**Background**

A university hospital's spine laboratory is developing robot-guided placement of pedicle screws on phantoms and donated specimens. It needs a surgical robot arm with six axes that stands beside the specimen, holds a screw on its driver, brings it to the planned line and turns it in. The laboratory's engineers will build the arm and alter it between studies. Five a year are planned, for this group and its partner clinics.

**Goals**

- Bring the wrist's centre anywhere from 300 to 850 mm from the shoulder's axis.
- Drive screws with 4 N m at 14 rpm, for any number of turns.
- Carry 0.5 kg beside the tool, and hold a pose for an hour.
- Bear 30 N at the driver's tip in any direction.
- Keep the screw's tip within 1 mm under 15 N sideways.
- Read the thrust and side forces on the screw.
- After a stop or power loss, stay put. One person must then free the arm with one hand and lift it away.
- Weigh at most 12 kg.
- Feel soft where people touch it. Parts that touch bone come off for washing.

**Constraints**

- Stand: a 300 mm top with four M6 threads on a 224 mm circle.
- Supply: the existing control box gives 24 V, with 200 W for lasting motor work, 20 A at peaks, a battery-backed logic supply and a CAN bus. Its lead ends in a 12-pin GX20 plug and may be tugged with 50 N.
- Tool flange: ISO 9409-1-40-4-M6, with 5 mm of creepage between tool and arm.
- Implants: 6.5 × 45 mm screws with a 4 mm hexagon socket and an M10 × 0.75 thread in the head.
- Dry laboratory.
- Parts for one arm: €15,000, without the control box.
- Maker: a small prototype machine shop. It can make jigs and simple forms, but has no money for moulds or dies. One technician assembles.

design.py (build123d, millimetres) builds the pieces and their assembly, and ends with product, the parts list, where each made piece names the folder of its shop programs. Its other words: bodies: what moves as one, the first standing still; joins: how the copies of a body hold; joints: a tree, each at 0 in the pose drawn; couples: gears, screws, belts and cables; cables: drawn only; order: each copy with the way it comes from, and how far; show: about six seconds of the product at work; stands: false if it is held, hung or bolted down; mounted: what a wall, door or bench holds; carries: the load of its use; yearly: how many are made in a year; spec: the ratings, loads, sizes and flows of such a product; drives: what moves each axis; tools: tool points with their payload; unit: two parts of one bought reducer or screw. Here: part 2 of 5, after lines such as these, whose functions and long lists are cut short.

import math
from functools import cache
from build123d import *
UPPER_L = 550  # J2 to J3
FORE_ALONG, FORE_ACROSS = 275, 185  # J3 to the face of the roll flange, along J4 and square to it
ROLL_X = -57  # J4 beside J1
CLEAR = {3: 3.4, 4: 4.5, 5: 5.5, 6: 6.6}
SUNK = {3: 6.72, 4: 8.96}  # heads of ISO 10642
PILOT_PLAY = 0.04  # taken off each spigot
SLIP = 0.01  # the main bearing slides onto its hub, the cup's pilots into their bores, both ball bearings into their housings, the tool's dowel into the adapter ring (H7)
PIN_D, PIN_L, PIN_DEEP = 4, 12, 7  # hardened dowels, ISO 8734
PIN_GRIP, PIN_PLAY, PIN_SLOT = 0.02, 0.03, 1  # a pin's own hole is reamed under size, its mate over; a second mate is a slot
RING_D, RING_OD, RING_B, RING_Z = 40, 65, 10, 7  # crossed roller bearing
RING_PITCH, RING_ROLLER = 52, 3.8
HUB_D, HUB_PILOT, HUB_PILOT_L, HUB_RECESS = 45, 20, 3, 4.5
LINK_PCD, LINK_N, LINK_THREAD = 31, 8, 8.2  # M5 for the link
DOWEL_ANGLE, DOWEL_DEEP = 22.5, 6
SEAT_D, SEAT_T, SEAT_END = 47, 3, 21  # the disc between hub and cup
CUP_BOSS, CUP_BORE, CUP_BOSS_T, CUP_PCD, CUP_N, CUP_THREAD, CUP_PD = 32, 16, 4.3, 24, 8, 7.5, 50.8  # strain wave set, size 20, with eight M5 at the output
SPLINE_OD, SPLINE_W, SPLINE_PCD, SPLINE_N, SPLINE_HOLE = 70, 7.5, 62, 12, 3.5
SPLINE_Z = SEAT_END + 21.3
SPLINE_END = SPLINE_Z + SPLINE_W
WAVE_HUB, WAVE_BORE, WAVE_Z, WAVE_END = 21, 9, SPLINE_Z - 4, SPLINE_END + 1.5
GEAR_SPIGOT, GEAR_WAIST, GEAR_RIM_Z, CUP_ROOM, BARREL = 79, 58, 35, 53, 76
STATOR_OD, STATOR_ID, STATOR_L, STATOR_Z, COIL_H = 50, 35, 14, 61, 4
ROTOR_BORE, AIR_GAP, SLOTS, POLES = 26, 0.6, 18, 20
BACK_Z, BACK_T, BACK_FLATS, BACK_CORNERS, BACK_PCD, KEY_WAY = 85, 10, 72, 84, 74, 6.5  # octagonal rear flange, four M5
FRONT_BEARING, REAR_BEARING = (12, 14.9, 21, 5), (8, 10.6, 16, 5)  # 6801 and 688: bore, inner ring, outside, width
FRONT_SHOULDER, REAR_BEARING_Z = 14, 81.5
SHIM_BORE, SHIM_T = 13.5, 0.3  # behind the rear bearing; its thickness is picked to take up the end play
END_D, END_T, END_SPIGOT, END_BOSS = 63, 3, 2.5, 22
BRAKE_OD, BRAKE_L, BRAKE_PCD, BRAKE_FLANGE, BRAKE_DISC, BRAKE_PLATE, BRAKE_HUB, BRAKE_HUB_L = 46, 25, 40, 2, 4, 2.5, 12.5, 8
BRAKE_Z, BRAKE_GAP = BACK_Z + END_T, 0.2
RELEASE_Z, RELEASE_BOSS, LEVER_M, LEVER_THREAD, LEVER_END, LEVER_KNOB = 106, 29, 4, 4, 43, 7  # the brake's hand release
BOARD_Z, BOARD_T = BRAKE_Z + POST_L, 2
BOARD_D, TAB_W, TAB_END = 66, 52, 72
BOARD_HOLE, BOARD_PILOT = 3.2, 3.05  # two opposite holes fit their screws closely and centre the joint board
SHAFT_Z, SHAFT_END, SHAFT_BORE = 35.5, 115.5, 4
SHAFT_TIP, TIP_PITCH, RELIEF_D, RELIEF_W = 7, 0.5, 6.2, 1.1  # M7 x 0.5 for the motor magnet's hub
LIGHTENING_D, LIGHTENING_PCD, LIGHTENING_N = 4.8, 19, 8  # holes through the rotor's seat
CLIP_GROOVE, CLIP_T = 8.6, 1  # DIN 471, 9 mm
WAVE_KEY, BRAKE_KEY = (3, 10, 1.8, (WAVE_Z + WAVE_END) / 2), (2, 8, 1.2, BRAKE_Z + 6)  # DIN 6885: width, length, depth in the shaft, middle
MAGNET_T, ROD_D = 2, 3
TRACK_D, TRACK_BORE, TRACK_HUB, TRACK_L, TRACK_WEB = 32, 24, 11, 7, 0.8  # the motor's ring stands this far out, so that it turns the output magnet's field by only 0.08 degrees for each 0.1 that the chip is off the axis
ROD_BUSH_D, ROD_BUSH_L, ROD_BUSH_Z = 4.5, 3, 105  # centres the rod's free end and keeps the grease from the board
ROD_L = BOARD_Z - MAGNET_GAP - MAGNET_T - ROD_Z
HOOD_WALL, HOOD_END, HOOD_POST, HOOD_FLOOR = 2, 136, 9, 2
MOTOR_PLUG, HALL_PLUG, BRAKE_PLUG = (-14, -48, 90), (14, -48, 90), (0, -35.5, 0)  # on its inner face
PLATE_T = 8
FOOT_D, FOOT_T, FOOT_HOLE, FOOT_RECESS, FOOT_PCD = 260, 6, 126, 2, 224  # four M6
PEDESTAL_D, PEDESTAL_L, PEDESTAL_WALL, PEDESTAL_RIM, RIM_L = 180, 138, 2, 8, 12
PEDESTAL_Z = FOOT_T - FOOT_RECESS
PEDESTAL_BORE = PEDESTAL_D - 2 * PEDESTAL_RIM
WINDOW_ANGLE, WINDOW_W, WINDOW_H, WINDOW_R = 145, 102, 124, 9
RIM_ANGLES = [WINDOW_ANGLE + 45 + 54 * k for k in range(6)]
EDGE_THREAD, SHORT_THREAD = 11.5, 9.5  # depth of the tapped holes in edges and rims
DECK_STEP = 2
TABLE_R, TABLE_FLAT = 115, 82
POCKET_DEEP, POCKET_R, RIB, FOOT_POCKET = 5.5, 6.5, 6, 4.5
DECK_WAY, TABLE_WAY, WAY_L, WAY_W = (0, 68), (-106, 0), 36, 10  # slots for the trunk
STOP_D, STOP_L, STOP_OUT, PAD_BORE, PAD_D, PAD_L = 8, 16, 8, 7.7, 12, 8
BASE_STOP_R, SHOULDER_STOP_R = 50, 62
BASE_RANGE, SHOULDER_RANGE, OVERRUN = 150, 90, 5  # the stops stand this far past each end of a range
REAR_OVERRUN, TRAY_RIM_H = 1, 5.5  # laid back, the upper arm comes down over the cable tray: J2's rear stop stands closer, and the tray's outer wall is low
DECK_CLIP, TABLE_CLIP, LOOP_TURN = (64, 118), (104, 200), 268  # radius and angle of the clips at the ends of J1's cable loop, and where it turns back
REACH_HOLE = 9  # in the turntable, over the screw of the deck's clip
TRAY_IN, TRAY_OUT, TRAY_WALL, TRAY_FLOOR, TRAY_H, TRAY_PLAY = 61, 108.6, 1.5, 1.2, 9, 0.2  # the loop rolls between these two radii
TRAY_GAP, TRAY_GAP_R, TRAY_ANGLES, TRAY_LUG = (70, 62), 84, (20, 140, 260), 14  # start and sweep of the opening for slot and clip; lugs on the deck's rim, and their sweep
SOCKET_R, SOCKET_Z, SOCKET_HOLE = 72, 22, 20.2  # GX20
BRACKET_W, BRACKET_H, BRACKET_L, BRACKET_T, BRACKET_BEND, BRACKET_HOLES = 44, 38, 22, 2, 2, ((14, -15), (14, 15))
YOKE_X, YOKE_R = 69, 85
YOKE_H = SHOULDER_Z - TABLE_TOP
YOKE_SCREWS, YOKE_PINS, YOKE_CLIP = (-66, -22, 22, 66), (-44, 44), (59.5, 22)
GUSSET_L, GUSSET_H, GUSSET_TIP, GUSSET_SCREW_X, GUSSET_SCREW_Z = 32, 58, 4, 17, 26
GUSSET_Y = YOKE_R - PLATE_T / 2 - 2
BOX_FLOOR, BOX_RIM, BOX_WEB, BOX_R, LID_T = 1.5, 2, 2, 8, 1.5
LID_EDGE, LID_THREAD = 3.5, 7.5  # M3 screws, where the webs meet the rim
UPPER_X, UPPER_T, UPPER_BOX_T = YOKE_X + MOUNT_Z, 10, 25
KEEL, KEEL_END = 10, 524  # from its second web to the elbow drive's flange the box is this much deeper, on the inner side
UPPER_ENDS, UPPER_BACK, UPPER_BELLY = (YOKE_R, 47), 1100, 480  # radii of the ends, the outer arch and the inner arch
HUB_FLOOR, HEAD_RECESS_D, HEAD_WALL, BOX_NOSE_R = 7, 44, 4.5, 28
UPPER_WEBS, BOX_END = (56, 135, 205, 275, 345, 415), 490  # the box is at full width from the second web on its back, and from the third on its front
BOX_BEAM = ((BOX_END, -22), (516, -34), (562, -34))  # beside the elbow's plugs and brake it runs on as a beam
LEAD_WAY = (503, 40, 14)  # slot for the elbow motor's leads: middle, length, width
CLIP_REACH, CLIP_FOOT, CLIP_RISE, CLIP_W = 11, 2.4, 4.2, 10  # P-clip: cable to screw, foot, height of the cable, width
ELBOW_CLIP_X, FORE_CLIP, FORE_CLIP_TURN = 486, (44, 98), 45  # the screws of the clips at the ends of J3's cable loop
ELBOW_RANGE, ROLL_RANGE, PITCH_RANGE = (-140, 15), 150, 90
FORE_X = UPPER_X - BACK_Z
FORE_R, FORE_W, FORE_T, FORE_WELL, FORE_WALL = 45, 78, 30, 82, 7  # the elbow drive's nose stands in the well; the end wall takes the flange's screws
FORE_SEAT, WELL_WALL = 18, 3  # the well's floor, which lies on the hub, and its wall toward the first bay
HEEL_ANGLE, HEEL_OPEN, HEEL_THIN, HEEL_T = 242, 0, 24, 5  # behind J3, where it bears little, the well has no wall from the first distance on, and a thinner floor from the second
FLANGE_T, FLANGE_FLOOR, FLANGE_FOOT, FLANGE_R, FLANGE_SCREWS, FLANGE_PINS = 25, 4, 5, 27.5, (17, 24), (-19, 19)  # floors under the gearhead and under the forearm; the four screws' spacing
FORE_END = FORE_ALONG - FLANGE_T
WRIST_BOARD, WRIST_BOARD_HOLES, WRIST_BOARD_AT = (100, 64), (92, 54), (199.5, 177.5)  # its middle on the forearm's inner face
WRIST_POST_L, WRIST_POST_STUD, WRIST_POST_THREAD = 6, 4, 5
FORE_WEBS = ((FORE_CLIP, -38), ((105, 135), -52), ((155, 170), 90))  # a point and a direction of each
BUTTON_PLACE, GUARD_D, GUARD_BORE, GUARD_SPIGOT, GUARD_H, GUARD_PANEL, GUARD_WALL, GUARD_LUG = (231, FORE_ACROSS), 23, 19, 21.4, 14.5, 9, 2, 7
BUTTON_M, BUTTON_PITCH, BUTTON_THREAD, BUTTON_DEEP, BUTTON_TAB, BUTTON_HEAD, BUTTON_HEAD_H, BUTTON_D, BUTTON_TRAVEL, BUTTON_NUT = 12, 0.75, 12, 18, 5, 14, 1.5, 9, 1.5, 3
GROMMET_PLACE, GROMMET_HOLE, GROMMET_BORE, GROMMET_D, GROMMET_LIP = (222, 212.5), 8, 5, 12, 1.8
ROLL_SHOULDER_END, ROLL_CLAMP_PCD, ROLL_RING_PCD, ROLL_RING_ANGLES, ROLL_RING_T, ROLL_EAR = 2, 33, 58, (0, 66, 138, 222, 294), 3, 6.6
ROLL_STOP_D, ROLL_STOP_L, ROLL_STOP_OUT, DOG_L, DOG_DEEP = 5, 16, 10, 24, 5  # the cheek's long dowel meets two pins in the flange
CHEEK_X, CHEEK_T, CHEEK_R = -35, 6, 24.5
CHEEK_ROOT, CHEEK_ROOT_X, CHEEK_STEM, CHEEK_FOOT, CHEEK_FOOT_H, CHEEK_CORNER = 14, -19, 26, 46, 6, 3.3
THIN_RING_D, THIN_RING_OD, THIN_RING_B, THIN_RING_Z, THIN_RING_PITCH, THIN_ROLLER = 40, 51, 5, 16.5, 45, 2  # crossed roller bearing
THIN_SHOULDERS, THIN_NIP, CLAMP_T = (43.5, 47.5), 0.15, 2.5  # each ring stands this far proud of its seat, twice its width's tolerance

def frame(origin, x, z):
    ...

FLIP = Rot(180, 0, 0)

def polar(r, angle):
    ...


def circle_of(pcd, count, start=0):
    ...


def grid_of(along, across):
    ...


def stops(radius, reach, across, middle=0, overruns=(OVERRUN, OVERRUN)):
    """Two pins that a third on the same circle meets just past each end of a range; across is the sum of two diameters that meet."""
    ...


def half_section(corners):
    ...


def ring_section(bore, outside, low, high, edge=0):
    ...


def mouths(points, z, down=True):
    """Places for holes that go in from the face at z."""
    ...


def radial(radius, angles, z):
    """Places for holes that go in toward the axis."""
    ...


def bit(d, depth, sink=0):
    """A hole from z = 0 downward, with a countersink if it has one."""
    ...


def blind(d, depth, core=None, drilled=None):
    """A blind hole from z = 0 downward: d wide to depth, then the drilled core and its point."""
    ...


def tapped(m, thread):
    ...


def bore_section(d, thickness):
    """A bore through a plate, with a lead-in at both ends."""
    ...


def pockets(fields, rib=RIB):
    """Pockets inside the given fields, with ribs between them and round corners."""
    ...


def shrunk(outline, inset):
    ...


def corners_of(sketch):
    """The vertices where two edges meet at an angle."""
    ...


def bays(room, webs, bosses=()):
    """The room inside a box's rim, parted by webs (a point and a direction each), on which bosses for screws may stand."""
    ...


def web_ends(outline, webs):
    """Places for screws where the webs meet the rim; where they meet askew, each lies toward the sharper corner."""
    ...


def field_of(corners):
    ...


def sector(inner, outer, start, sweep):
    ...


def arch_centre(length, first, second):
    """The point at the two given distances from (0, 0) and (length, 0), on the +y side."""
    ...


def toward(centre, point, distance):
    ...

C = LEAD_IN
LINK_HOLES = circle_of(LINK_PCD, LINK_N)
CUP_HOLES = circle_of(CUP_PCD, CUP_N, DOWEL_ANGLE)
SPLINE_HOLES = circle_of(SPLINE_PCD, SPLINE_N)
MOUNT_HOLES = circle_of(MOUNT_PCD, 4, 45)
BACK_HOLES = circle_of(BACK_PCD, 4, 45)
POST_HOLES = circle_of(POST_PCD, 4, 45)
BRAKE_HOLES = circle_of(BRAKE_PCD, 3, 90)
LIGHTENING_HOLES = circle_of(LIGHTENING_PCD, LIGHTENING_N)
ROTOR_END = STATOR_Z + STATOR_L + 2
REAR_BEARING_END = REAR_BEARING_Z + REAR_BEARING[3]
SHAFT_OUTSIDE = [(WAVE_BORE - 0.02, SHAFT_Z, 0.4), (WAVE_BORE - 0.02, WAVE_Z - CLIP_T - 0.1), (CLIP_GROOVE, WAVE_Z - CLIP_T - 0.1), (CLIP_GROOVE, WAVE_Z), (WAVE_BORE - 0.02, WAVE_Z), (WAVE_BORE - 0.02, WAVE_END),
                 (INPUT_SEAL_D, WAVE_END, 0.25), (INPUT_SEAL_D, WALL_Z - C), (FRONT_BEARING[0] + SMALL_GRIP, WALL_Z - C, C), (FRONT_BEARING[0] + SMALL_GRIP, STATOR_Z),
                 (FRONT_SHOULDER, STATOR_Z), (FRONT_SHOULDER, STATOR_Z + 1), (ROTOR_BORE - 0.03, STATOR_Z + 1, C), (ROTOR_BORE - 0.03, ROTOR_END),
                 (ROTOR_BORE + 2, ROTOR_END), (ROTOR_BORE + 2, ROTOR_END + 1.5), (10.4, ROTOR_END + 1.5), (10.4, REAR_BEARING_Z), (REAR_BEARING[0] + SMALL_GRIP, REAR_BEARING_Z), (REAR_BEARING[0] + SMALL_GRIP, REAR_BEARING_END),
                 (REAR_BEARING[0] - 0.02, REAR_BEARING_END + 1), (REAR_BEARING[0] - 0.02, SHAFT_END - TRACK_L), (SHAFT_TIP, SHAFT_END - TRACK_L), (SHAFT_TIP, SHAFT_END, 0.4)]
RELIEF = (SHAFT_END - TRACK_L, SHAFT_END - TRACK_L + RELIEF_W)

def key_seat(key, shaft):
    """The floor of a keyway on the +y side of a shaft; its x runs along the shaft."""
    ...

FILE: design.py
KEY_SEATS = ((WAVE_KEY, key_seat(WAVE_KEY, WAVE_BORE)), (BRAKE_KEY, key_seat(BRAKE_KEY, REAR_BEARING[0])))


def make_motor_shaft():
    with BuildPart() as shaft:
        revolve(half_section([(SHAFT_BORE, SHAFT_Z), *SHAFT_OUTSIDE, (SHAFT_BORE, SHAFT_END)]), Axis.Z)
        revolve(ring_section(RELIEF_D, TRACK_HUB, *RELIEF), Axis.Z, mode=Mode.SUBTRACT)
        with Locations((0, 0, SHAFT_END)):
            add(blind(ROD_BUSH_D, SHAFT_END - ROD_BUSH_Z), mode=Mode.SUBTRACT)
        with Locations(*LIGHTENING_HOLES):
            Hole(LIGHTENING_D / 2)
        for key, seat in KEY_SEATS:
            with BuildSketch(seat):
                SlotOverall(key[1], key[0])
            extrude(amount=key[0], mode=Mode.SUBTRACT)
    return shaft.part


END_OUTSIDE = [(END_BOSS, REAR_BEARING_Z), (END_BOSS, BACK_Z - END_SPIGOT), (STATOR_OD + 0.01, BACK_Z - END_SPIGOT, C), (STATOR_OD + 0.01, BACK_Z), (END_D - PILOT_PLAY, BACK_Z), (END_D - PILOT_PLAY, BRAKE_Z, C)]
END_INSIDE = [(REAR_BEARING[2] + SLIP, REAR_BEARING_Z, 0.3), (REAR_BEARING[2] + SLIP, REAR_BEARING_END + SHIM_T), (SHIM_BORE, REAR_BEARING_END + SHIM_T), (SHIM_BORE, BRAKE_Z)]


def make_end_plate():
    with BuildPart() as plate:
        revolve(half_section([*END_OUTSIDE, *END_INSIDE[::-1]]), Axis.Z)
        with Locations(*mouths(POST_HOLES, BRAKE_Z)):
            Hole(CLEAR[3] / 2)
        with Locations(*mouths(BRAKE_HOLES, BRAKE_Z)):
            Hole(3 / 2)
    return plate.part


def make_encoder_rod():
    """Brings the output's angle through the motor shaft to the board."""
    with BuildPart() as rod:
        with BuildSketch():
            Circle(ROD_D / 2)
        extrude(amount=ROD_L)
    return rod.part


def joint_board_outline():
    with BuildSketch() as outline:
        Circle(BOARD_D / 2)
        with Locations((0, -TAB_END / 2)):
            RectangleRounded(TAB_W, TAB_END, 4)
        fillet([v for v in outline.vertices() if -TAB_END / 2 < v.Y < -4], 3)
    return outline.sketch


def make_joint_board():
    with BuildPart() as board:
        extrude(joint_board_outline(), BOARD_T)
        with Locations(*POST_HOLES[::2]):
            Hole(BOARD_PILOT / 2)
        with Locations(*POST_HOLES[1::2]):
            Hole(BOARD_HOLE / 2)
        with Locations(MOTOR_PLUG[:2]):
            with GridLocations(0, 3.96, 1, 3):
                Hole(1.7 / 2)  # pins of the JST VH header
    return board.part


def make_drive_cap():
    """The octagonal back of the J1 and J2 drives."""
    floor = BOARD_Z + BOARD_T
    with BuildPart() as cap:
        for wall, mode in ((0, Mode.ADD), (HOOD_WALL, Mode.SUBTRACT)):
            with BuildSketch(Plane.XY.offset(BACK_Z + 0.5)):
                Rectangle(BACK_FLATS - 2 * wall, BACK_FLATS - 2 * wall)
                Circle(BACK_CORNERS / 2 - wall, mode=Mode.INTERSECT)
            extrude(amount=HOOD_END - wall - BACK_Z - 0.5, mode=mode)
        chamfer(cap.faces().sort_by(Axis.Z)[-1].edges(), 1)
        with Locations((0, -BACK_FLATS / 2, BOARD_Z)):
            Box(TAB_W + 2, 14, 2 * (HOOD_END - HOOD_WALL - BOARD_Z), mode=Mode.SUBTRACT)  # the board's tab and the brake lead come out here
        with Locations((0, -BACK_FLATS / 2, BACK_Z)):
            Box(TAB_W + 2, 14, 2 * (BOARD_Z - BACK_Z), mode=Mode.SUBTRACT)
        with BuildSketch(Plane.XZ):
            with Locations((0, RELEASE_Z)):
                SlotOverall(4 * LEVER_M, LEVER_M + 1, rotation=90)  # for the brake's lever
        extrude(amount=-BACK_FLATS, mode=Mode.SUBTRACT)
        with BuildSketch(Plane.XY.offset(floor)):
            with Locations(*POST_HOLES):
                Circle(HOOD_POST / 2)
        extrude(amount=HOOD_END - HOOD_WALL - floor)
        with Locations(*mouths(POST_HOLES, HOOD_END)):
            CounterBoreHole(CLEAR[3] / 2, 3.2, HOOD_END - floor - HOOD_FLOOR, HOOD_END - floor)
    return cap.part


# ---------------------------------------------------------------- drive unit: bought pieces
MAIN_RING, THIN_RING = (RING_D, RING_OD, RING_Z, RING_B, RING_PITCH, RING_ROLLER), (THIN_RING_D, THIN_RING_OD, THIN_RING_Z, THIN_RING_B, THIN_RING_PITCH, THIN_ROLLER)


def make_roller_ring(bearing, outer):
    """Crossed roller bearing; the rollers are drawn as a ridge on the inner ring."""
    bore, outside, low, width, pitch, roller = bearing
    h, middle, high, edge = roller * 0.707, low + width / 2, low + width, width / 20
    track = pitch + (edge if outer else -edge)
    seat = outside if outer else bore
    with BuildPart() as ring:
        revolve(half_section([(track, low), (seat, low, edge), (seat, high, edge), (track, high), (track, middle + h), (track + 2 * h, middle), (track, middle - h)]), Axis.Z)
    return ring.part


def make_seal(shaft, outside, low, width):
    """A lip seal that opens toward +z."""
    ring = outside - shaft
    with BuildPart() as seal:
        revolve(half_section([(outside, low, 0.3), (outside, low + width), (outside - 0.25 * ring, low + width), (outside - 0.25 * ring, low + 0.3 * width), (shaft + 0.35 * ring, low + 0.3 * width),
                              (shaft + 0.15 * ring, low + 0.9 * width), (shaft - 0.12 * ring, low + 0.75 * width), (shaft + 0.2 * ring, low)]), Axis.Z)
    return seal.part


def make_o_ring(bore, cord):
    with BuildPart() as ring:
        Torus((bore + cord) / 2, cord / 2)
    return ring.part


def make_circular_spline():
    with BuildPart() as ring:
        revolve(ring_section(CUP_PD + 0.1, SPLINE_OD, SPLINE_Z, SPLINE_END, 0.7), Axis.Z)  # its fine teeth are drawn smooth
        with Locations(*SPLINE_HOLES):
            Hole(SPLINE_HOLE / 2)
    return ring.part


def make_flexspline():
    d, low, top = CUP_PD - 0.4, SEAT_END, SEAT_END + CUP_BOSS_T
    with BuildPart() as cup:
        revolve(half_section([(CUP_BORE, low), (CUP_BOSS, low), (CUP_BOSS, low + 0.3), (d - 0.6, low + 0.3, 2.1), (d - 0.6, SPLINE_Z - 0.6), (d, SPLINE_Z), (d, SPLINE_END),
                              (d - 1.8, SPLINE_END), (d - 1.8, low + 0.9, 1.8), (CUP_BOSS, low + 0.9), (CUP_BOSS, top), (CUP_BORE, top)]), Axis.Z)
        with Locations(*CUP_HOLES):
            Hole(CLEAR[5] / 2)
    return cup.part


def keyway(key, bore, low, high):
    """The slot for a key in a hub's bore, on the +y side."""
    top = bore / 2 + key[0] - key[2] + 0.2
    return Solid.make_box(key[0], top, high - low, Plane((-key[0] / 2, 0, low)))


def make_wave_generator():
    top = SPLINE_END - 0.3
    with BuildPart() as plug:
        revolve(half_section([(WAVE_BORE, WAVE_Z), (WAVE_HUB, WAVE_Z), (WAVE_HUB, SPLINE_Z), (48.2, SPLINE_Z), (48.2, top), (44.5, top), (44.5, top - 1.5),
                              (38.8, top - 1.5), (38.8, top), (WAVE_HUB, top), (WAVE_HUB, WAVE_END), (WAVE_BORE, WAVE_END)]), Axis.Z)
        with Locations((0, 0, top - 2.5)):
            with PolarLocations(0.41 * CUP_PD, 23):
                Cylinder(1.2, 4)  # the balls of its thin bearing
        add(keyway(WAVE_KEY, WAVE_BORE, WAVE_Z, WAVE_END), mode=Mode.SUBTRACT)
    return plug.part


def make_stator():
    with BuildPart() as stack:
        revolve(ring_section(STATOR_ID, STATOR_OD, STATOR_Z, STATOR_Z + STATOR_L), Axis.Z)
        with PolarLocations(STATOR_ID / 2, SLOTS):
            Box(2.4, 1.2, 2 * BACK_Z, mode=Mode.SUBTRACT)  # slot mouths
    return stack.part


def make_windings():
    with BuildPart() as coils:
        for low in (STATOR_Z - COIL_H, STATOR_Z + STATOR_L):
            revolve(ring_section(STATOR_ID + 2.6, STATOR_OD - 3.2, low, low + COIL_H, 0.8), Axis.Z)
        for z in (STATOR_Z - COIL_H, STATOR_Z + STATOR_L + COIL_H):
            with Locations((0, 0, z)):
                with PolarLocations(STATOR_OD / 2 - 4, SLOTS):
                    Box(8, 0.8, 1.5 * COIL_H, mode=Mode.SUBTRACT)  # between the coils
    return coils.part


def make_hall_board():
    with BuildPart() as board:
        with BuildSketch(Plane.XY.offset(STATOR_Z + STATOR_L + COIL_H)):
            Circle(STATOR_OD / 2 - 2)
            Circle(STATOR_ID / 2 + 0.4, mode=Mode.SUBTRACT)
            Rectangle(STATOR_OD, STATOR_OD, align=(Align.MIN, Align.CENTER), mode=Mode.INTERSECT)
        extrude(amount=1.2)
        with Locations((0, 0, STATOR_Z + STATOR_L + 2.5)):
            with PolarLocations(STATOR_ID / 2 + 0.65, 3, -12, 36):
                Box(1, 2.8, 4.6)  # the three Hall sensors
    return board.part


def make_rotor():
    with BuildPart() as rotor:
        revolve(ring_section(ROTOR_BORE, STATOR_ID - 2 * AIR_GAP, STATOR_Z - 2, ROTOR_END), Axis.Z)
        with PolarLocations(STATOR_ID / 2 - AIR_GAP, POLES):
            Box(4.2, 0.5, 2 * BACK_Z, mode=Mode.SUBTRACT)  # between the magnets
    return rotor.part


def make_ball_ring(bearing, outer):
    """The balls are drawn as a ridge on the inner ring."""
    bore, inner, outside, width = bearing
    h, middle = 0.1 * width, width / 2
    track = inner + (0.1 if outer else 0)
    seat = [(outside, 0, 0.3), (outside, width, 0.3)] if outer else [(bore, 0), (bore, width)]
    with BuildPart() as ring:
        revolve(half_section([(track, 0), *seat, (track, width), (track, middle + h), (track + 2 * h, middle), (track, middle - h)]), Axis.Z)
    return ring.part


LEVER_AT = frame((0, RELEASE_BOSS, RELEASE_Z), (1, 0, 0), (0, 1, 0))


def make_brake_body():
    """Flange, sleeves, armature and coil, and the yoke of its hand release, which lifts the armature and springs back."""
    plate = BRAKE_Z + BRAKE_FLANGE + BRAKE_DISC
    with BuildPart() as body:
        revolve(ring_section(BRAKE_HUB + 1, BRAKE_OD, BRAKE_Z, BRAKE_Z + BRAKE_FLANGE), Axis.Z)
        revolve(ring_section(BRAKE_HUB + 1, BRAKE_OD - 1, plate, plate + BRAKE_PLATE), Axis.Z)
        revolve(ring_section(BRAKE_HUB + 1, BRAKE_OD, plate + BRAKE_PLATE + 0.1, BRAKE_Z + BRAKE_L, 0.4), Axis.Z)
        with BuildSketch(Plane.XY.offset(BRAKE_Z + 1)):
            with Locations(*BRAKE_HOLES):
                Circle(2.8)
        extrude(amount=BRAKE_L / 2)
        with Locations(*mouths(BRAKE_HOLES, BRAKE_Z + BRAKE_L)):
            Hole(3.2 / 2)
        with BuildSketch(Plane.XY.offset(RELEASE_Z)):
            add(sector(BRAKE_OD / 2 + 0.3, BRAKE_OD / 2 + 1.5, -8, 196))
            with Locations((0, BRAKE_OD / 2 + 0.5)):
                Rectangle(2 * LEVER_M, RELEASE_BOSS - BRAKE_OD / 2 - 0.5, align=(Align.CENTER, Align.MIN))
            with PolarLocations(BRAKE_OD / 2, 2):
                Rectangle(2, 3)  # its pivots
        extrude(amount=3, both=True)
        with Locations(LEVER_AT):
            add(bit(LEVER_M, LEVER_THREAD + 1), mode=Mode.SUBTRACT)
    return body.part


def make_brake_lever():
    """Screws into the yoke; 8 N on its knob opens the brake."""
    out = LEVER_END - RELEASE_BOSS
    with BuildPart() as lever:
        revolve(half_section([(0, -LEVER_THREAD), (LEVER_M, -LEVER_THREAD, 0.4), (LEVER_M, out - 5), (LEVER_KNOB, out - 5, 1), (LEVER_KNOB, out, 1.5), (0, out)]), Axis.Z)
    return lever.part


def make_motor_magnet():
    """Its steel hub is screwed onto the shaft's end by hand, against the shoulder, and comes off again to free the brake."""
    low, high = SHAFT_END - TRACK_L, SHAFT_END - MAGNET_T
    with BuildPart() as ring:
        revolve(half_section([(SHAFT_TIP, low, 0.2), (TRACK_HUB, low), (TRACK_HUB, high), (TRACK_D, high), (TRACK_D, SHAFT_END, 0.2), (TRACK_BORE, SHAFT_END),
                              (TRACK_BORE, high + TRACK_WEB), (TRACK_HUB, high + TRACK_WEB), (TRACK_HUB, SHAFT_END), (SHAFT_TIP, SHAFT_END)]), Axis.Z)
    return ring.part


def make_brake_disc():
    """Drawn released."""
    low, high = BRAKE_Z + BRAKE_FLANGE + BRAKE_GAP, BRAKE_Z + BRAKE_FLANGE + BRAKE_DISC - BRAKE_GAP
    with BuildPart() as disc:
        revolve(half_section([(REAR_BEARING[0], low), (BRAKE_PCD - 9, low), (BRAKE_PCD - 9, high), (BRAKE_HUB, high), (BRAKE_HUB, low + BRAKE_HUB_L), (REAR_BEARING[0], low + BRAKE_HUB_L)]), Axis.Z)
        add(keyway(BRAKE_KEY, REAR_BEARING[0], low, low + BRAKE_HUB_L), mode=Mode.SUBTRACT)
    return disc.part


def make_key(key, form="A"):
    """Form A has round ends; form B is square, and lies in the straight part of its keyway."""
    with BuildPart() as bar:
        with BuildSketch():
            if form == "A":
                SlotOverall(key[1], key[0])
            else:
                Rectangle(key[1] - key[0], key[0])
        extrude(amount=key[0])
    return bar.part


def make_circlip():
    with BuildPart() as clip:
        with BuildSketch():
            with Locations((0, -0.3)):
                Circle(CLIP_GROOVE / 2 + 1.4)
            with Locations((-1.8, 5.8), (1.8, 5.8)):
                Circle(1.5)
                Circle(0.6, mode=Mode.SUBTRACT)
            Circle(CLIP_GROOVE / 2, mode=Mode.SUBTRACT)
            Rectangle(0.9, CLIP_GROOVE, align=(Align.CENTER, Align.MIN), mode=Mode.SUBTRACT)
        extrude(amount=CLIP_T)
    return clip.part


def make_sleeve(bore, outside, length):
    """Shims, pads, bushes and washers."""
    with BuildPart() as sleeve:
        revolve(ring_section(bore, outside, 0, length, 0.2 if length > 0.5 else 0), Axis.Z)
    return sleeve.part


def make_standoff(length, stud):
    with BuildPart() as post:
        with BuildSketch():
            RegularPolygon(5.5 / 2, 6, major_radius=False)
        extrude(amount=length)
        add(bit(3, stud))
        with Locations((0, 0, length)):
            add(bit(3, min(7.5, length - 0.5)), mode=Mode.SUBTRACT)
    return post.part


def make_plug(width, depth, height):
    """A board header with its latched plug in it."""
    with BuildPart() as plug:
        Box(width, depth, 0.6 * height, align=(Align.CENTER, Align.CENTER, Align.MIN))
        Box(width - 1.6, depth - 1.4, height, align=(Align.CENTER, Align.CENTER, Align.MIN))
        with Locations((0, depth / 2 - 0.3, 0.6 * height)):
            Box(3, 1.6, 0.6 * height)  # latch
    return plug.part


# ---------------------------------------------------------------- screws and pins
def make_screw(m, length, head="cap"):
    """ISO 4762 (cap), 7380 (button), 10642 (sunk) or 4026 (set)."""
    tip = [(m, -length, 0.12 * m), (0, -length)]
    across, high = {"cap": ({3: 5.5, 4: 7, 5: 8.5, 6: 10}[m], m), "button": (1.9 * m, 0.55 * m), "sunk": (2.24 * m, 0), "set": (m, 0)}[head]
    outline = {"cap": [(across, high, 0.1 * m), (across, 0), (m, 0)], "button": [(0.78 * m, high), (1.4 * m, 0.7 * high), (across, 0.15 * high), (across, 0), (m, 0)],
               "sunk": [(across, 0), (m, (m - across) / 2)], "set": [(m, 0)]}[head]
    key = {"cap": {3: 2.5, 4: 3, 5: 4, 6: 5}, "button": {3: 2, 4: 2.5, 5: 3}, "sunk": {3: 2, 4: 2.5}, "set": {3: 1.5, 4: 2}}[head][m]
    with BuildPart() as screw:
        revolve(half_section([(0, high), *outline, *tip]), Axis.Z)
        with BuildSketch(Plane.XY.offset(high)):
            RegularPolygon(key / 2, 6, major_radius=False)
        extrude(amount=-(0.55 if head == "cap" else 0.38) * m, mode=Mode.SUBTRACT)
    return screw.part


def make_pin(d, length):
    """Dowel pins and disc magnets."""
    with BuildPart() as pin:
        revolve(half_section([(0, 0), (d, 0, 0.1 * min(d, length)), (d, length, 0.1 * min(d, length)), (0, length)]), Axis.Z)
    return pin.part


# ---------------------------------------------------------------- base
RIM_HOLES = [polar((PEDESTAL_D - PEDESTAL_RIM) / 2, a) for a in RIM_ANGLES]
FOOT_HOLES = circle_of(FOOT_PCD, 4, WINDOW_ANGLE + 45)
BRACKET_AT = Rot(0, 0, WINDOW_ANGLE + 180) * Pos(-SOCKET_R - BRACKET_T - 6, 0, PEDESTAL_Z)
BRACKET_SCREWS = [tuple((BRACKET_AT * Pos(x, y)).position)[:2] for x, y in BRACKET_HOLES]
LINK_DOWEL = polar(LINK_PCD / 2, -DOWEL_ANGLE)  # the hub's dowel, seen from the link
DECK_STOPS = stops(BASE_STOP_R, BASE_RANGE, STOP_D + PAD_D)
TABLE_STOP = (BASE_STOP_R, 0)
YOKE_STOPS = stops(SHOULDER_STOP_R, SHOULDER_RANGE, STOP_D + PAD_D, 90, (OVERRUN, REAR_OVERRUN))
UPPER_STOP = (SHOULDER_STOP_R, 0)
STOP_HOLE = STOP_D - PIN_GRIP
DECK_CLIP_SCREW, TABLE_CLIP_SCREW = polar(DECK_CLIP[0] + CLIP_REACH, DECK_CLIP[1]), polar(TABLE_CLIP[0] - CLIP_REACH, TABLE_CLIP[1])
TRAY_SCREW_Z = (DECK_STEP - PLATE_T) / 2


def dowel_slot(place, angle):
    with BuildSketch() as slot:
        with Locations(place):
            SlotOverall(PIN_D + PIN_SLOT, PIN_D + PIN_PLAY, rotation=angle)
    return slot.sketch


def link_slot():
    return dowel_slot(LINK_DOWEL, -DOWEL_ANGLE)


def hub_face(thickness):
    """What a link that lies with z = 0 on an output hub has cut out of it: pilot bore, screw holes and the dowel's slot."""
    with BuildPart() as cutter:
        revolve(bore_section(HUB_PILOT, thickness), Axis.Z)
        with BuildSketch():
            with Locations(*LINK_HOLES):
                Circle(CLEAR[5] / 2)
            add(link_slot())
        extrude(amount=thickness)
    return cutter.part


def way(place, angle):
    """A slot for the trunk."""
    with BuildSketch() as slot:
        with Locations(place):
            SlotOverall(WAY_L, WAY_W, rotation=angle)
    return slot.sketch


def foot_pockets():
    return pockets(sector(PEDESTAL_D / 2, FOOT_D / 2 - 2, WINDOW_ANGLE + 90 * k - 38, 76) for k in range(4))

def make_foot():
    with BuildPart() as foot:
        revolve(half_section([(FOOT_HOLE, 0), (FOOT_D, 0), (FOOT_D, FOOT_T, C), (PEDESTAL_D + 0.1, FOOT_T, C), (PEDESTAL_D + 0.1, PEDESTAL_Z), (FOOT_HOLE, PEDESTAL_Z)]), Axis.Z)
        extrude(foot_pockets(), FOOT_POCKET, dir=(0, 0, 1), mode=Mode.SUBTRACT)
        with Locations(*FOOT_HOLES):
            Hole(CLEAR[6] / 2)
        with Locations(*mouths(RIM_HOLES, 0, down=False)):
            add(bit(CLEAR[4], FOOT_T, SUNK[4]), mode=Mode.SUBTRACT)
        with Locations(*BRACKET_SCREWS):
            Hole(3 / 2)
    return foot.part


PEDESTAL_ROOM = PEDESTAL_D - 2 * PEDESTAL_WALL
PEDESTAL_OUTSIDE = [(PEDESTAL_D, 0, C), (PEDESTAL_D, PEDESTAL_L, C)]
PEDESTAL_INSIDE = [(PEDESTAL_BORE, 0), (PEDESTAL_BORE, RIM_L), (PEDESTAL_ROOM, RIM_L), (PEDESTAL_ROOM, PEDESTAL_L - RIM_L), (PEDESTAL_BORE, PEDESTAL_L - RIM_L), (PEDESTAL_BORE, PEDESTAL_L, C)]
PEDESTAL_HOLES = [polar((PEDESTAL_D - PEDESTAL_RIM) / 2, a - WINDOW_ANGLE) for a in RIM_ANGLES]


def make_pedestal():
    """Its window looks along +x."""
    with BuildPart() as tube:
        revolve(half_section([*PEDESTAL_OUTSIDE, *PEDESTAL_INSIDE[::-1]]), Axis.Z)
        with BuildSketch(Plane.YZ):
            RectangleRounded(WINDOW_W, 2 * WINDOW_H, WINDOW_R)
        extrude(amount=PEDESTAL_D, mode=Mode.SUBTRACT)
        with Locations(*mouths(PEDESTAL_HOLES, PEDESTAL_L), *mouths(PEDESTAL_HOLES, 0, down=False)):
            add(tapped(4, SHORT_THREAD), mode=Mode.SUBTRACT)
    return tube.part


def deck_pockets():
    return pockets(sector(58, 81, a - 38, 76) for a in (0, 180, 270))


def make_deck():
    """Closes the pedestal; J1 hangs under it."""
    with BuildPart() as deck:
        revolve(half_section([(GEAR_SPIGOT, 0, C), (PEDESTAL_BORE - 0.1, 0, C), (PEDESTAL_BORE - 0.1, DECK_STEP), (PEDESTAL_D, DECK_STEP), (PEDESTAL_D, PLATE_T), (GEAR_SPIGOT, PLATE_T)]), Axis.Z)
        extrude(deck_pockets(), POCKET_DEEP, dir=(0, 0, 1), mode=Mode.SUBTRACT)
        extrude(way(DECK_WAY, 0), PLATE_T, mode=Mode.SUBTRACT)
        with Locations(*MOUNT_HOLES):
            Hole(5 / 2)
        with Locations(*DECK_STOPS):
            Hole(STOP_HOLE / 2)
        with Locations(DECK_CLIP_SCREW):
            Hole(4 / 2)
        with Locations(*mouths(RIM_HOLES, PLATE_T)):
            add(bit(CLEAR[4], PLATE_T, SUNK[4]), mode=Mode.SUBTRACT)
        with Locations(*radial(PEDESTAL_D / 2, TRAY_ANGLES, PLATE_T + TRAY_SCREW_Z)):
            add(tapped(3, LID_THREAD), mode=Mode.SUBTRACT)
    return deck.part


TRAY_SKIRT = PEDESTAL_D / 2 + TRAY_PLAY + TRAY_WALL


def make_cable_tray():
    """Floor and both walls for J1's rolling cable loop, which they keep from the stop pins and the deck's edge; the deck's top is z = 0."""
    with BuildPart() as tray:
        revolve(ring_section(2 * (TRAY_IN - TRAY_WALL), 2 * (TRAY_OUT + TRAY_WALL), 0, TRAY_H), Axis.Z)
        revolve(ring_section(2 * TRAY_IN, 2 * TRAY_OUT, TRAY_FLOOR, TRAY_H), Axis.Z, mode=Mode.SUBTRACT)
        revolve(ring_section(2 * TRAY_OUT, 2 * (TRAY_OUT + TRAY_WALL), TRAY_RIM_H, TRAY_H), Axis.Z, mode=Mode.SUBTRACT)
        for angle in TRAY_ANGLES:
            extrude(sector(TRAY_SKIRT - TRAY_WALL, TRAY_SKIRT, angle - TRAY_LUG / 2, TRAY_LUG), PLATE_T, dir=(0, 0, -1))
        extrude(sector(BASE_STOP_R, TRAY_GAP_R, *TRAY_GAP), TRAY_H, dir=(0, 0, 1), mode=Mode.SUBTRACT)
        with Locations(*radial(TRAY_SKIRT, TRAY_ANGLES, TRAY_SCREW_Z)):
            add(bit(CLEAR[3], 2 * TRAY_WALL), mode=Mode.SUBTRACT)
    return tray.part


def make_socket_bracket():
    with BuildPart() as bracket:
        with BuildSketch(Plane.XZ) as side:
            with BuildLine():
                Polyline((0, 0), (BRACKET_L, 0), (BRACKET_L, BRACKET_T), (BRACKET_T, BRACKET_T), (BRACKET_T, BRACKET_H), (0, BRACKET_H), close=True)
            make_face()
            fillet(side.vertices().sort_by_distance((BRACKET_T, BRACKET_T))[0], BRACKET_BEND)
            fillet(side.vertices().sort_by_distance((0, 0))[0], BRACKET_BEND + BRACKET_T)
        extrude(amount=BRACKET_W / 2, both=True)
        with Locations(*BRACKET_HOLES):
            Hole(CLEAR[3] / 2)
        with Locations(Plane.YZ * Pos(0, SOCKET_Z)):
            Hole(SOCKET_HOLE / 2)
    return bracket.part


def make_socket():
    """GX20 panel socket; the panel's back lies on z = 0."""
    with BuildPart() as socket:
        revolve(half_section([(0, -8.5), (20, -8.5), (20, -2.5), (24, -2.5), (24, 0), (20, 0), (20, 13, 0.4), (17, 13), (17, 1), (0, 1)]), Axis.Z)
        with BuildSketch(Plane.XY.offset(-13.5)):
            with Locations(*circle_of(4.6, 3), *circle_of(11.6, 9)):
                Circle(0.5)
        extrude(amount=24.5)
        with Locations((0, 8.5, 7)):
            Box(2.2, 1.2, 12, mode=Mode.SUBTRACT)  # for the plug's key
    return socket.part


def make_socket_nut():
    with BuildPart() as nut:
        with BuildSketch(Plane.XY.offset(BRACKET_T)):
            RegularPolygon(23 / 2, 6, major_radius=False)
            Circle(10, mode=Mode.SUBTRACT)
        extrude(amount=2)
    return nut.part


# ---------------------------------------------------------------- turntable and yoke
YOKE_MIDDLE = YOKE_X + PLATE_T / 2
TABLE_SCREWS = [(YOKE_MIDDLE, y) for y in YOKE_SCREWS] + [(YOKE_X - GUSSET_SCREW_X, y) for y in (-GUSSET_Y, GUSSET_Y)]
TABLE_PINS = [(YOKE_MIDDLE, y) for y in YOKE_PINS]


def table_pockets():
    return pockets([*(sector(30, 112, a, 36) for a in (64, 100, 224, 260)), *(sector(30, 89, a, 44) for a in (136, 180))])


def table_outline():
    with BuildSketch() as outline:
        Circle(TABLE_R)
        with Locations((TABLE_FLAT, 0)):
            Rectangle(TABLE_R, 2 * TABLE_R, align=(Align.MIN, Align.CENTER), mode=Mode.SUBTRACT)  # the upper arm swings past here
        fillet([v for v in outline.vertices() if v.X > 0], 4)
    return outline.sketch


def make_turntable():
    with BuildPart() as table:
        extrude(table_outline(), PLATE_T)
        extrude(table_pockets(), POCKET_DEEP, dir=(0, 0, 1), mode=Mode.SUBTRACT)
        extrude(way(TABLE_WAY, 90), PLATE_T, mode=Mode.SUBTRACT)
        add(hub_face(PLATE_T), mode=Mode.SUBTRACT)
        with Locations(*mouths(TABLE_SCREWS, 0, down=False)):
            add(bit(CLEAR[4], PLATE_T, SUNK[4]), mode=Mode.SUBTRACT)
        with Locations(TABLE_PINS[0]):
            Hole((PIN_D + PIN_PLAY) / 2)
        extrude(dowel_slot(TABLE_PINS[1], 90), PLATE_T, mode=Mode.SUBTRACT)
        with Locations(TABLE_STOP):
            Hole(STOP_HOLE / 2)
        with Locations(TABLE_CLIP_SCREW):
            Hole(4 / 2)
        with Locations(DECK_CLIP_SCREW):
            Hole(REACH_HOLE / 2)
    return table.part


YOKE_GUSSET_HOLES = [(y, GUSSET_SCREW_Z - YOKE_H) for y in (-GUSSET_Y, GUSSET_Y)]


def yoke_pockets():
    return pockets([*(sector(50, 82, a, 50) for a in (30, 80, 130)), field_of([(-62, -70), (62, -70), (62, -42), (-62, -42)])])


def yoke_outline():
    with BuildSketch() as outline:
        with BuildLine():
            Polyline((-YOKE_R, 0), (-YOKE_R, -YOKE_H), (YOKE_R, -YOKE_H), (YOKE_R, 0))
            ThreePointArc((YOKE_R, 0), (0, YOKE_R), (-YOKE_R, 0))
        make_face()
    return outline.sketch


def edge_mouths(origins, out):
    """Places for holes that go into an edge whose normal is out."""
    return [Location(Plane(origin=o, z_dir=out)) for o in origins]


def make_yoke():
    """J2 is its origin; the drive lies on z = 0."""
    with BuildPart() as yoke:
        extrude(yoke_outline(), PLATE_T)
        extrude(Pos(0, 0, PLATE_T) * yoke_pockets(), POCKET_DEEP, dir=(0, 0, -1), mode=Mode.SUBTRACT)
        revolve(bore_section(GEAR_SPIGOT, PLATE_T), Axis.Z, mode=Mode.SUBTRACT)
        with Locations(*MOUNT_HOLES):
            Hole(5 / 2)
        with Locations(*YOKE_STOPS):
            Hole(STOP_HOLE / 2)
        with Locations(YOKE_CLIP):
            Hole(4 / 2)
        with Locations(*mouths(YOKE_GUSSET_HOLES, PLATE_T)):
            add(bit(CLEAR[4], PLATE_T, SUNK[4]), mode=Mode.SUBTRACT)
        with Locations(*edge_mouths([(y, -YOKE_H, PLATE_T / 2) for y in YOKE_SCREWS], (0, -1, 0))):
            add(tapped(4, EDGE_THREAD), mode=Mode.SUBTRACT)
        with Locations(*edge_mouths([(y, -YOKE_H, PLATE_T / 2) for y in YOKE_PINS], (0, -1, 0))):
            add(blind(PIN_D - PIN_GRIP, PIN_DEEP), mode=Mode.SUBTRACT)
    return yoke.part


def gusset_outline():
    with BuildSketch() as outline:
        with BuildLine():
            Polyline((0, 0), (GUSSET_L, 0), (GUSSET_L, GUSSET_TIP), (GUSSET_TIP, GUSSET_H), (0, GUSSET_H), close=True)
        make_face()
    return outline.sketch


def make_gusset():
    with BuildPart() as gusset:
        extrude(gusset_outline(), PLATE_T)
        with Locations(*edge_mouths([(GUSSET_SCREW_X, 0, PLATE_T / 2)], (0, -1, 0)), *edge_mouths([(0, GUSSET_SCREW_Z, PLATE_T / 2)], (-1, 0, 0))):
            add(tapped(4, SHORT_THREAD), mode=Mode.SUBTRACT)
    return gusset.part


# ---------------------------------------------------------------- upper arm: J2 at the origin, J3 on +x, the arch toward -y
BACK_CENTRE = arch_centre(UPPER_L, UPPER_BACK - UPPER_ENDS[0], UPPER_BACK - UPPER_ENDS[1])
BELLY_CENTRE = arch_centre(UPPER_L, UPPER_BELLY + UPPER_ENDS[0], UPPER_BELLY + UPPER_ENDS[1])
ELBOW_HOLES = [(UPPER_L + x, y) for x, y in BACK_HOLES]


def on_arch(centre, radius, x):
    return (x, centre.Y - math.sqrt(radius ** 2 - (x - centre.X) ** 2))


BOX_WEBS = [((x, 0), 90) for x in UPPER_WEBS]
ELBOW_CLIP = (*on_arch(BELLY_CENTRE, UPPER_BELLY - 0.03, ELBOW_CLIP_X), UPPER_T / 2)  # on the inner arch's edge
ELBOW_CLIP_OUT = (BELLY_CENTRE - Vector(ELBOW_CLIP[:2])).normalized()


def upper_outline():
    shoulder, elbow = (0, 0), (UPPER_L, 0)
    with BuildSketch() as outline:
        with BuildLine():
            back = RadiusArc(toward(BACK_CENTRE, shoulder, UPPER_BACK), toward(BACK_CENTRE, elbow, UPPER_BACK), -UPPER_BACK)
            belly = RadiusArc(toward(BELLY_CENTRE, shoulder, UPPER_BELLY), toward(BELLY_CENTRE, elbow, UPPER_BELLY), -UPPER_BELLY)
            ThreePointArc(back @ 0, (-UPPER_ENDS[0], 0), belly @ 0)
            ThreePointArc(back @ 1, (UPPER_L + UPPER_ENDS[1], 0), belly @ 1)
        make_face()
    return outline.sketch


def nose_tangent(point, side):
    """Where a line from a point touches the box's round nose."""
    return Vector(polar(BOX_NOSE_R, math.degrees(math.atan2(point[1], point[0]) + side * math.acos(BOX_NOSE_R / math.hypot(*point)))))


BOX_FRONT, BOX_BACK = on_arch(BELLY_CENTRE, UPPER_BELLY, UPPER_WEBS[2]), on_arch(BACK_CENTRE, UPPER_BACK, UPPER_WEBS[1])
NOSE_FRONT, NOSE_BACK = nose_tangent(BOX_FRONT, 1), nose_tangent(BOX_BACK, -1)


def box_field():
    """The part of the upper arm that stands at full height; along the arches it reaches past the outline."""
    front, back = toward(BOX_FRONT, NOSE_FRONT, -60), toward(BOX_BACK, NOSE_BACK, -40)
    with BuildSketch() as field:
        with BuildLine():
            Polyline(NOSE_FRONT, front, (front.X, 60), (BOX_END, 60), *BOX_BEAM, (BOX_BEAM[-1][0], back.Y), back, NOSE_BACK)
            ThreePointArc(NOSE_BACK, (-BOX_NOSE_R, 0), NOSE_FRONT)
        make_face()
        fillet([field.vertices().sort_by_distance(corner)[0] for corner in BOX_BEAM[:2]], BOX_R)
    return field.sketch


def upper_box():
    with BuildSketch() as box:
        add(upper_outline())
        add(box_field(), mode=Mode.INTERSECT)
    return box.sketch


def upper_bays():
    with BuildSketch() as room:
        add(shrunk(upper_box(), BOX_RIM))
        Circle(HEAD_RECESS_D / 2 + HEAD_WALL, mode=Mode.SUBTRACT)
        with Locations((BOX_END - BOX_RIM, 0)):
            Rectangle(UPPER_L, UPPER_L, align=(Align.MIN, Align.CENTER), mode=Mode.SUBTRACT)
        add(field_of([(UPPER_WEBS[0], -20), (UPPER_WEBS[0] + 35, 33), (UPPER_WEBS[0], 33)]), mode=Mode.SUBTRACT)  # stays solid round the stop pin
    return bays(room.sketch, BOX_WEBS)


def upper_pockets():
    """In the low brim round the shoulder."""
    inner, outer = BOX_NOSE_R, UPPER_ENDS[0] - BOX_WEB / 2
    front = [polar(inner + 1, 82), (150, 11), on_arch(BELLY_CENTRE, UPPER_BELLY + 4.5, 45), polar(outer, 82)]
    back = [polar(inner + 1, 247), polar(outer, 247), on_arch(BACK_CENTRE, UPPER_BACK - 2, 122)]
    return pockets([*(field_of(corners) for corners in (front, back)), *(sector(inner, outer, 82 + 55 * k, 55) for k in range(3))], BOX_WEB)


UPPER_LID_SCREWS = [(-(HEAD_RECESS_D / 2 + BOX_NOSE_R) / 2, 0), *web_ends(upper_box(), BOX_WEBS), on_arch(BACK_CENTRE, UPPER_BACK - LID_EDGE, BOX_END + BOX_WEB / 2),
                    on_arch(BELLY_CENTRE, UPPER_BELLY + LID_EDGE + 1, BOX_END - LID_EDGE), (BOX_BEAM[-1][0] - 10, BOX_BEAM[-1][1] - 7)]
UPPER_CLIPS = [UPPER_LID_SCREWS[k] for k in (5, 7, 9)]  # under the lid's screws, along the outer arch


def upper_keel():
    with BuildSketch() as keel:
        add(upper_box())
        with Locations((KEEL_END, 0)):
            Rectangle(KEEL_END - UPPER_WEBS[1] + BOX_WEB / 2, UPPER_L, align=(Align.MAX, Align.CENTER), mode=Mode.INTERSECT)
    return keel.sketch


def bays_by_depth():
    """The bays beside the yoke, and those over the keel with the beam's; each lot with the height of its floor."""
    faces, end = upper_bays().faces().sort_by(Axis.X), KEEL_END - 1.5
    beam = field_of([(BOX_END - 1, -23.5), (end, -38.5), on_arch(BACK_CENTRE, UPPER_BACK - 2, end), on_arch(BACK_CENTRE, UPPER_BACK - 2, BOX_END - 1)])
    return (Sketch(faces[:2]), BOX_FLOOR), (Sketch([*faces[2:], *pockets([beam], BOX_WEB).faces()]), BOX_FLOOR - KEEL)


def lead_way():
    with BuildSketch() as slot:
        with Locations((LEAD_WAY[0], 0)):
            SlotOverall(*LEAD_WAY[1:], rotation=90)
    return slot.sketch


def make_upper_arm():
    with BuildPart() as arm:
        extrude(upper_outline(), UPPER_BOX_T, dir=(0, 0, 1))
        with BuildSketch(Plane.XY.offset(UPPER_T)):
            Rectangle(3 * UPPER_L, UPPER_L)
            add(box_field(), mode=Mode.SUBTRACT)
        extrude(amount=UPPER_BOX_T, mode=Mode.SUBTRACT)
        extrude(upper_keel(), KEEL, dir=(0, 0, -1))
        for hollows, floor in (*bays_by_depth(), (upper_pockets(), BOX_FLOOR)):
            extrude(Pos(0, 0, floor) * hollows, UPPER_BOX_T + KEEL, dir=(0, 0, 1), mode=Mode.SUBTRACT)
        extrude(lead_way(), UPPER_T, mode=Mode.SUBTRACT)
        with Locations((0, 0, UPPER_BOX_T)):
            add(bit(HEAD_RECESS_D, UPPER_BOX_T - HUB_FLOOR), mode=Mode.SUBTRACT)
        add(hub_face(HUB_FLOOR), mode=Mode.SUBTRACT)
        revolve(Pos(UPPER_L, 0) * bore_section(END_D, UPPER_T), Axis((UPPER_L, 0, 0), (0, 0, 1)), mode=Mode.SUBTRACT)
        with Locations(*ELBOW_HOLES):
            Hole(CLEAR[5] / 2)
        with Locations(*mouths(UPPER_LID_SCREWS, UPPER_BOX_T)):
            add(tapped(3, LID_THREAD), mode=Mode.SUBTRACT)
        with Locations(*mouths(UPPER_CLIPS, -KEEL, down=False), *edge_mouths([ELBOW_CLIP], ELBOW_CLIP_OUT)):
            add(tapped(4, SHORT_THREAD), mode=Mode.SUBTRACT)
        with Locations(*mouths([UPPER_STOP], 0, down=False)):
            add(blind(STOP_HOLE, STOP_L - STOP_OUT), mode=Mode.SUBTRACT)
    return arm.part


def lid_outline(outline, opening, screws):
    with BuildSketch() as lid:
        add(outline)
        Circle(opening / 2, mode=Mode.SUBTRACT)
        for m, points in screws.items():
            with Locations(*points):
                Circle(CLEAR[m] / 2, mode=Mode.SUBTRACT)
    return lid.sketch


def upper_lid_outline():
    return lid_outline(upper_box(), HEAD_RECESS_D - 2, {3: UPPER_LID_SCREWS})


def make_upper_arm_lid():
    with BuildPart() as lid:
        extrude(upper_lid_outline(), LID_T, dir=(0, 0, 1))
    return lid.part


# ---------------------------------------------------------------- forearm: J3 at the origin, J4 parallel to +x
FORE_OUT, FORE_IN = FORE_ACROSS + FORE_W / 2, FORE_ACROSS - FORE_W / 2
FORE_BACK = (FORE_END ** 2 + FORE_OUT ** 2 - FORE_R ** 2) / (2 * (FORE_OUT - FORE_R))  # both arches end parallel to J4
FORE_BELLY = (FORE_END ** 2 + FORE_IN ** 2 - FORE_R ** 2) / (2 * (FORE_IN + FORE_R))
FORE_BACK_CENTRE, FORE_BELLY_CENTRE = Vector(FORE_END, FORE_OUT - FORE_BACK), Vector(FORE_END, FORE_IN - FORE_BELLY)
WRIST_BOARD_SCREWS = grid_of(*WRIST_BOARD_HOLES)
FORE_POSTS = [(WRIST_BOARD_AT[0] + x, WRIST_BOARD_AT[1] + y) for x, y in WRIST_BOARD_SCREWS]


def fore_outline():
    with BuildSketch() as outline:
        with BuildLine():
            back = RadiusArc(toward(FORE_BACK_CENTRE, (0, 0), FORE_BACK), (FORE_END, FORE_OUT), FORE_BACK)
            belly = RadiusArc(toward(FORE_BELLY_CENTRE, (0, 0), FORE_BELLY), (FORE_END, FORE_IN), FORE_BELLY)
            ThreePointArc(back @ 0, polar(FORE_R, 240), belly @ 0)
            Line(back @ 1, belly @ 1)
        make_face()
    return outline.sketch


def fore_bays():
    with BuildSketch() as room:
        add(shrunk(fore_outline(), BOX_RIM))
        Circle(FORE_WELL / 2 + WELL_WALL, mode=Mode.SUBTRACT)
        with Locations((FORE_END - FORE_WALL, FORE_ACROSS)):
            Rectangle(FORE_W, 2 * FORE_W, align=(Align.MIN, Align.CENTER), mode=Mode.SUBTRACT)
    return bays(room.sketch, FORE_WEBS, [FORE_CLIP, FORE_POSTS[0]])


def heel(distance):
    """All that lies more than this distance behind J3."""
    with BuildSketch() as field:
        with Locations(Rot(0, 0, HEEL_ANGLE) * Pos(distance, 0)):
            RectangleRounded(FORE_R + 1 - distance, 2 * (FORE_R + POCKET_R), POCKET_R, align=(Align.MIN, Align.CENTER))
    return field.sketch


GUARD_SCREW = (FORE_END - FORE_WALL / 2, FORE_ACROSS)
FORE_LID_SCREWS = [*(polar(FORE_WELL / 2 + 4.5, a) for a in (10, 124)), *web_ends(fore_outline(), FORE_WEBS), *((FORE_END - FORE_WALL / 2, y) for y in (FORE_IN + 5, FORE_OUT - 5))]


def make_forearm():
    """Its lid lies on z = 0."""
    with BuildPart() as arm:
        extrude(fore_outline(), FORE_T, dir=(0, 0, 1))
        extrude(fore_bays(), FORE_T - BOX_FLOOR, dir=(0, 0, 1), mode=Mode.SUBTRACT)
        with Locations(FLIP):
            add(bit(FORE_WELL, FORE_SEAT), mode=Mode.SUBTRACT)
        extrude(heel(HEEL_OPEN), FORE_SEAT, mode=Mode.SUBTRACT)
        extrude(Pos(0, 0, FORE_SEAT + HEEL_T) * heel(HEEL_THIN), FORE_T, mode=Mode.SUBTRACT)
        with Locations((0, 0, FORE_SEAT)):
            add(hub_face(PLATE_T), mode=Mode.SUBTRACT)
        with Locations((0, 0, FORE_T)):
            add(bit(HEAD_RECESS_D, FORE_T - FORE_SEAT - PLATE_T), mode=Mode.SUBTRACT)
        with Locations(*mouths([*FORE_LID_SCREWS, GUARD_SCREW], 0, down=False)):
            add(tapped(3, LID_THREAD), mode=Mode.SUBTRACT)
        with Locations(*mouths(FORE_POSTS, FORE_T)):
            add(tapped(3, WRIST_POST_THREAD), mode=Mode.SUBTRACT)
        with Locations(GROMMET_PLACE):
            Hole(GROMMET_HOLE / 2)
        with Locations(*mouths([FORE_CLIP], 0, down=False)):
            add(tapped(4, SHORT_THREAD), mode=Mode.SUBTRACT)
        with Locations(*edge_mouths([(FORE_END, FORE_ACROSS + y, FORE_T / 2 + x) for x, y in grid_of(*FLANGE_SCREWS)], (1, 0, 0))):
            add(bit(4, FORE_WALL + 1), mode=Mode.SUBTRACT)
        with Locations(*edge_mouths([(FORE_END, FORE_ACROSS + y, FORE_T / 2) for y in FLANGE_PINS], (1, 0, 0))):
            add(bit(PIN_D - PIN_GRIP, FORE_WALL + 1), mode=Mode.SUBTRACT)
    return arm.part


def fore_lid_outline():
    with BuildSketch() as lid:
        add(lid_outline(fore_outline(), FORE_WELL, {3: [*FORE_LID_SCREWS, GUARD_SCREW], 4: [FORE_CLIP]}))
        add(heel(HEEL_OPEN), mode=Mode.SUBTRACT)
        with Locations(BUTTON_PLACE):
            Circle(GUARD_SPIGOT / 2 + 0.2, mode=Mode.SUBTRACT)
    return lid.sketch


def make_forearm_lid():
    with BuildPart() as lid:
        extrude(fore_lid_outline(), LID_T, dir=(0, 0, 1))
    return lid.part


def make_button_guard():
    """Stands on the forearm's lid, z = 0; its rim is 3.7 above the button."""
    reach = GUARD_SCREW[0] - BUTTON_PLACE[0]
    with BuildPart() as guard:
        with BuildSketch():
            with Locations((reach / 2, 0)):
                SlotCenterToCenter(reach, GUARD_LUG)
            Circle(GUARD_BORE / 2, mode=Mode.SUBTRACT)
        extrude(amount=GUARD_WALL)
        revolve(half_section([(GUARD_BORE, -LID_T), (GUARD_SPIGOT, -LID_T), (GUARD_SPIGOT, 0), (GUARD_D, 0), (GUARD_D, GUARD_H, C), (GUARD_BORE, GUARD_H, C)]), Axis.Z)
        revolve(ring_section(BUTTON_M + 0.3, GUARD_BORE, GUARD_PANEL - GUARD_WALL, GUARD_PANEL), Axis.Z)
        with Locations((reach, 0)):
            Hole(CLEAR[3] / 2)
    return guard.part


def make_release_switch():
    """The underside of its head is z = 0."""
    room = BUTTON_D + 0.2
    with BuildPart() as body:
        revolve(half_section([(0, -BUTTON_DEEP), (BUTTON_M - 2, -BUTTON_DEEP), (BUTTON_M - 2, -BUTTON_THREAD), (BUTTON_M, -BUTTON_THREAD), (BUTTON_M, 0), (BUTTON_HEAD, 0),
                              (BUTTON_HEAD, BUTTON_HEAD_H, 0.8), (room, BUTTON_HEAD_H), (room, -1 - BUTTON_TRAVEL), (0, -1 - BUTTON_TRAVEL)]), Axis.Z)
        with Locations((0, 0, -BUTTON_DEEP - BUTTON_TAB / 2)):
            with GridLocations(5, 0, 2, 1):
                Box(0.5, 2.2, BUTTON_TAB)
    return body.part


def make_release_button():
    with BuildPart() as button:
        revolve(half_section([(0, -1), (BUTTON_D, -1), (BUTTON_D, BUTTON_HEAD_H + 0.3, 0.25), (0, BUTTON_HEAD_H + 0.3)]), Axis.Z)
    return button.part


def make_release_nut():
    with BuildPart() as nut:
        with BuildSketch(Plane.XY.offset(-GUARD_WALL)):
            RegularPolygon(BUTTON_HEAD / 2, 6, major_radius=False)
            Circle(BUTTON_M / 2, mode=Mode.SUBTRACT)
        extrude(amount=-BUTTON_NUT)
    return nut.part


def make_grommet():
    with BuildPart() as grommet:
        revolve(ring_section(GROMMET_BORE, GROMMET_D, -BOX_FLOOR - GROMMET_LIP, GROMMET_LIP, C), Axis.Z)
        revolve(ring_section(GROMMET_HOLE, GROMMET_D, -BOX_FLOOR, 0), Axis.Z, mode=Mode.SUBTRACT)
    return grommet.part


FLANGE_SEAT = FORE_X + FORE_SEAT - FORE_T / 2 - ROLL_X  # from J4 to the middle of the forearm
FLANGE_END = FLANGE_SEAT + FORE_T / 2
FLANGE_HOLES = [(FLANGE_SEAT - x, y) for x, y in grid_of(*FLANGE_SCREWS)]
DOG = (CHEEK_X - CHEEK_T + CHEEK_ROOT / 2, 0)
ROLL_STOPS = stops(-DOG[0], ROLL_RANGE, 2 * ROLL_STOP_D, 180)
COIL_D, ROLL_RING_Z = THIN_SHOULDERS[1], THIN_NIP - THIN_RING_B
ROLL_RING_HOLES, ROLL_CLAMP_HOLES = [polar(ROLL_RING_PCD / 2, a) for a in ROLL_RING_ANGLES], circle_of(ROLL_CLAMP_PCD, 4, 45)
FLANGE_NOTCH = FLANGE_T + ROLL_RING_Z - CLAMP_T  # the ribbons' notch stops short of the bearing's seat


def motor_holes(motor):
    return circle_of(motor["pcd"], 4, 45)


def eared(outline):
    """With a round ear at each screw of J4's bearing ring."""
    with BuildSketch() as sketch:
        add(outline)
        with Locations(*ROLL_RING_HOLES):
            Circle(ROLL_EAR / 2)
        fillet([v for v in corners_of(sketch) if math.hypot(v.X, v.Y) < ROLL_RING_PCD / 2 + ROLL_EAR], POCKET_R)
    return sketch.sketch


def flange_outline():
    return eared(tongue(FLANGE_END, 0, FLANGE_R, 2 * FLANGE_R))


def flange_pocket():
    """Over the screws into the forearm; it is open at the end."""
    with BuildSketch() as pocket:
        with Locations((ROLL_STOPS[0][0] + ROLL_STOP_D, 0)):
            RectangleRounded(FLANGE_END - ROLL_STOPS[0][0] + POCKET_R, 2 * (FLANGE_R - BOX_RIM), POCKET_R, align=(Align.MIN, Align.CENTER))
    return pocket.sketch
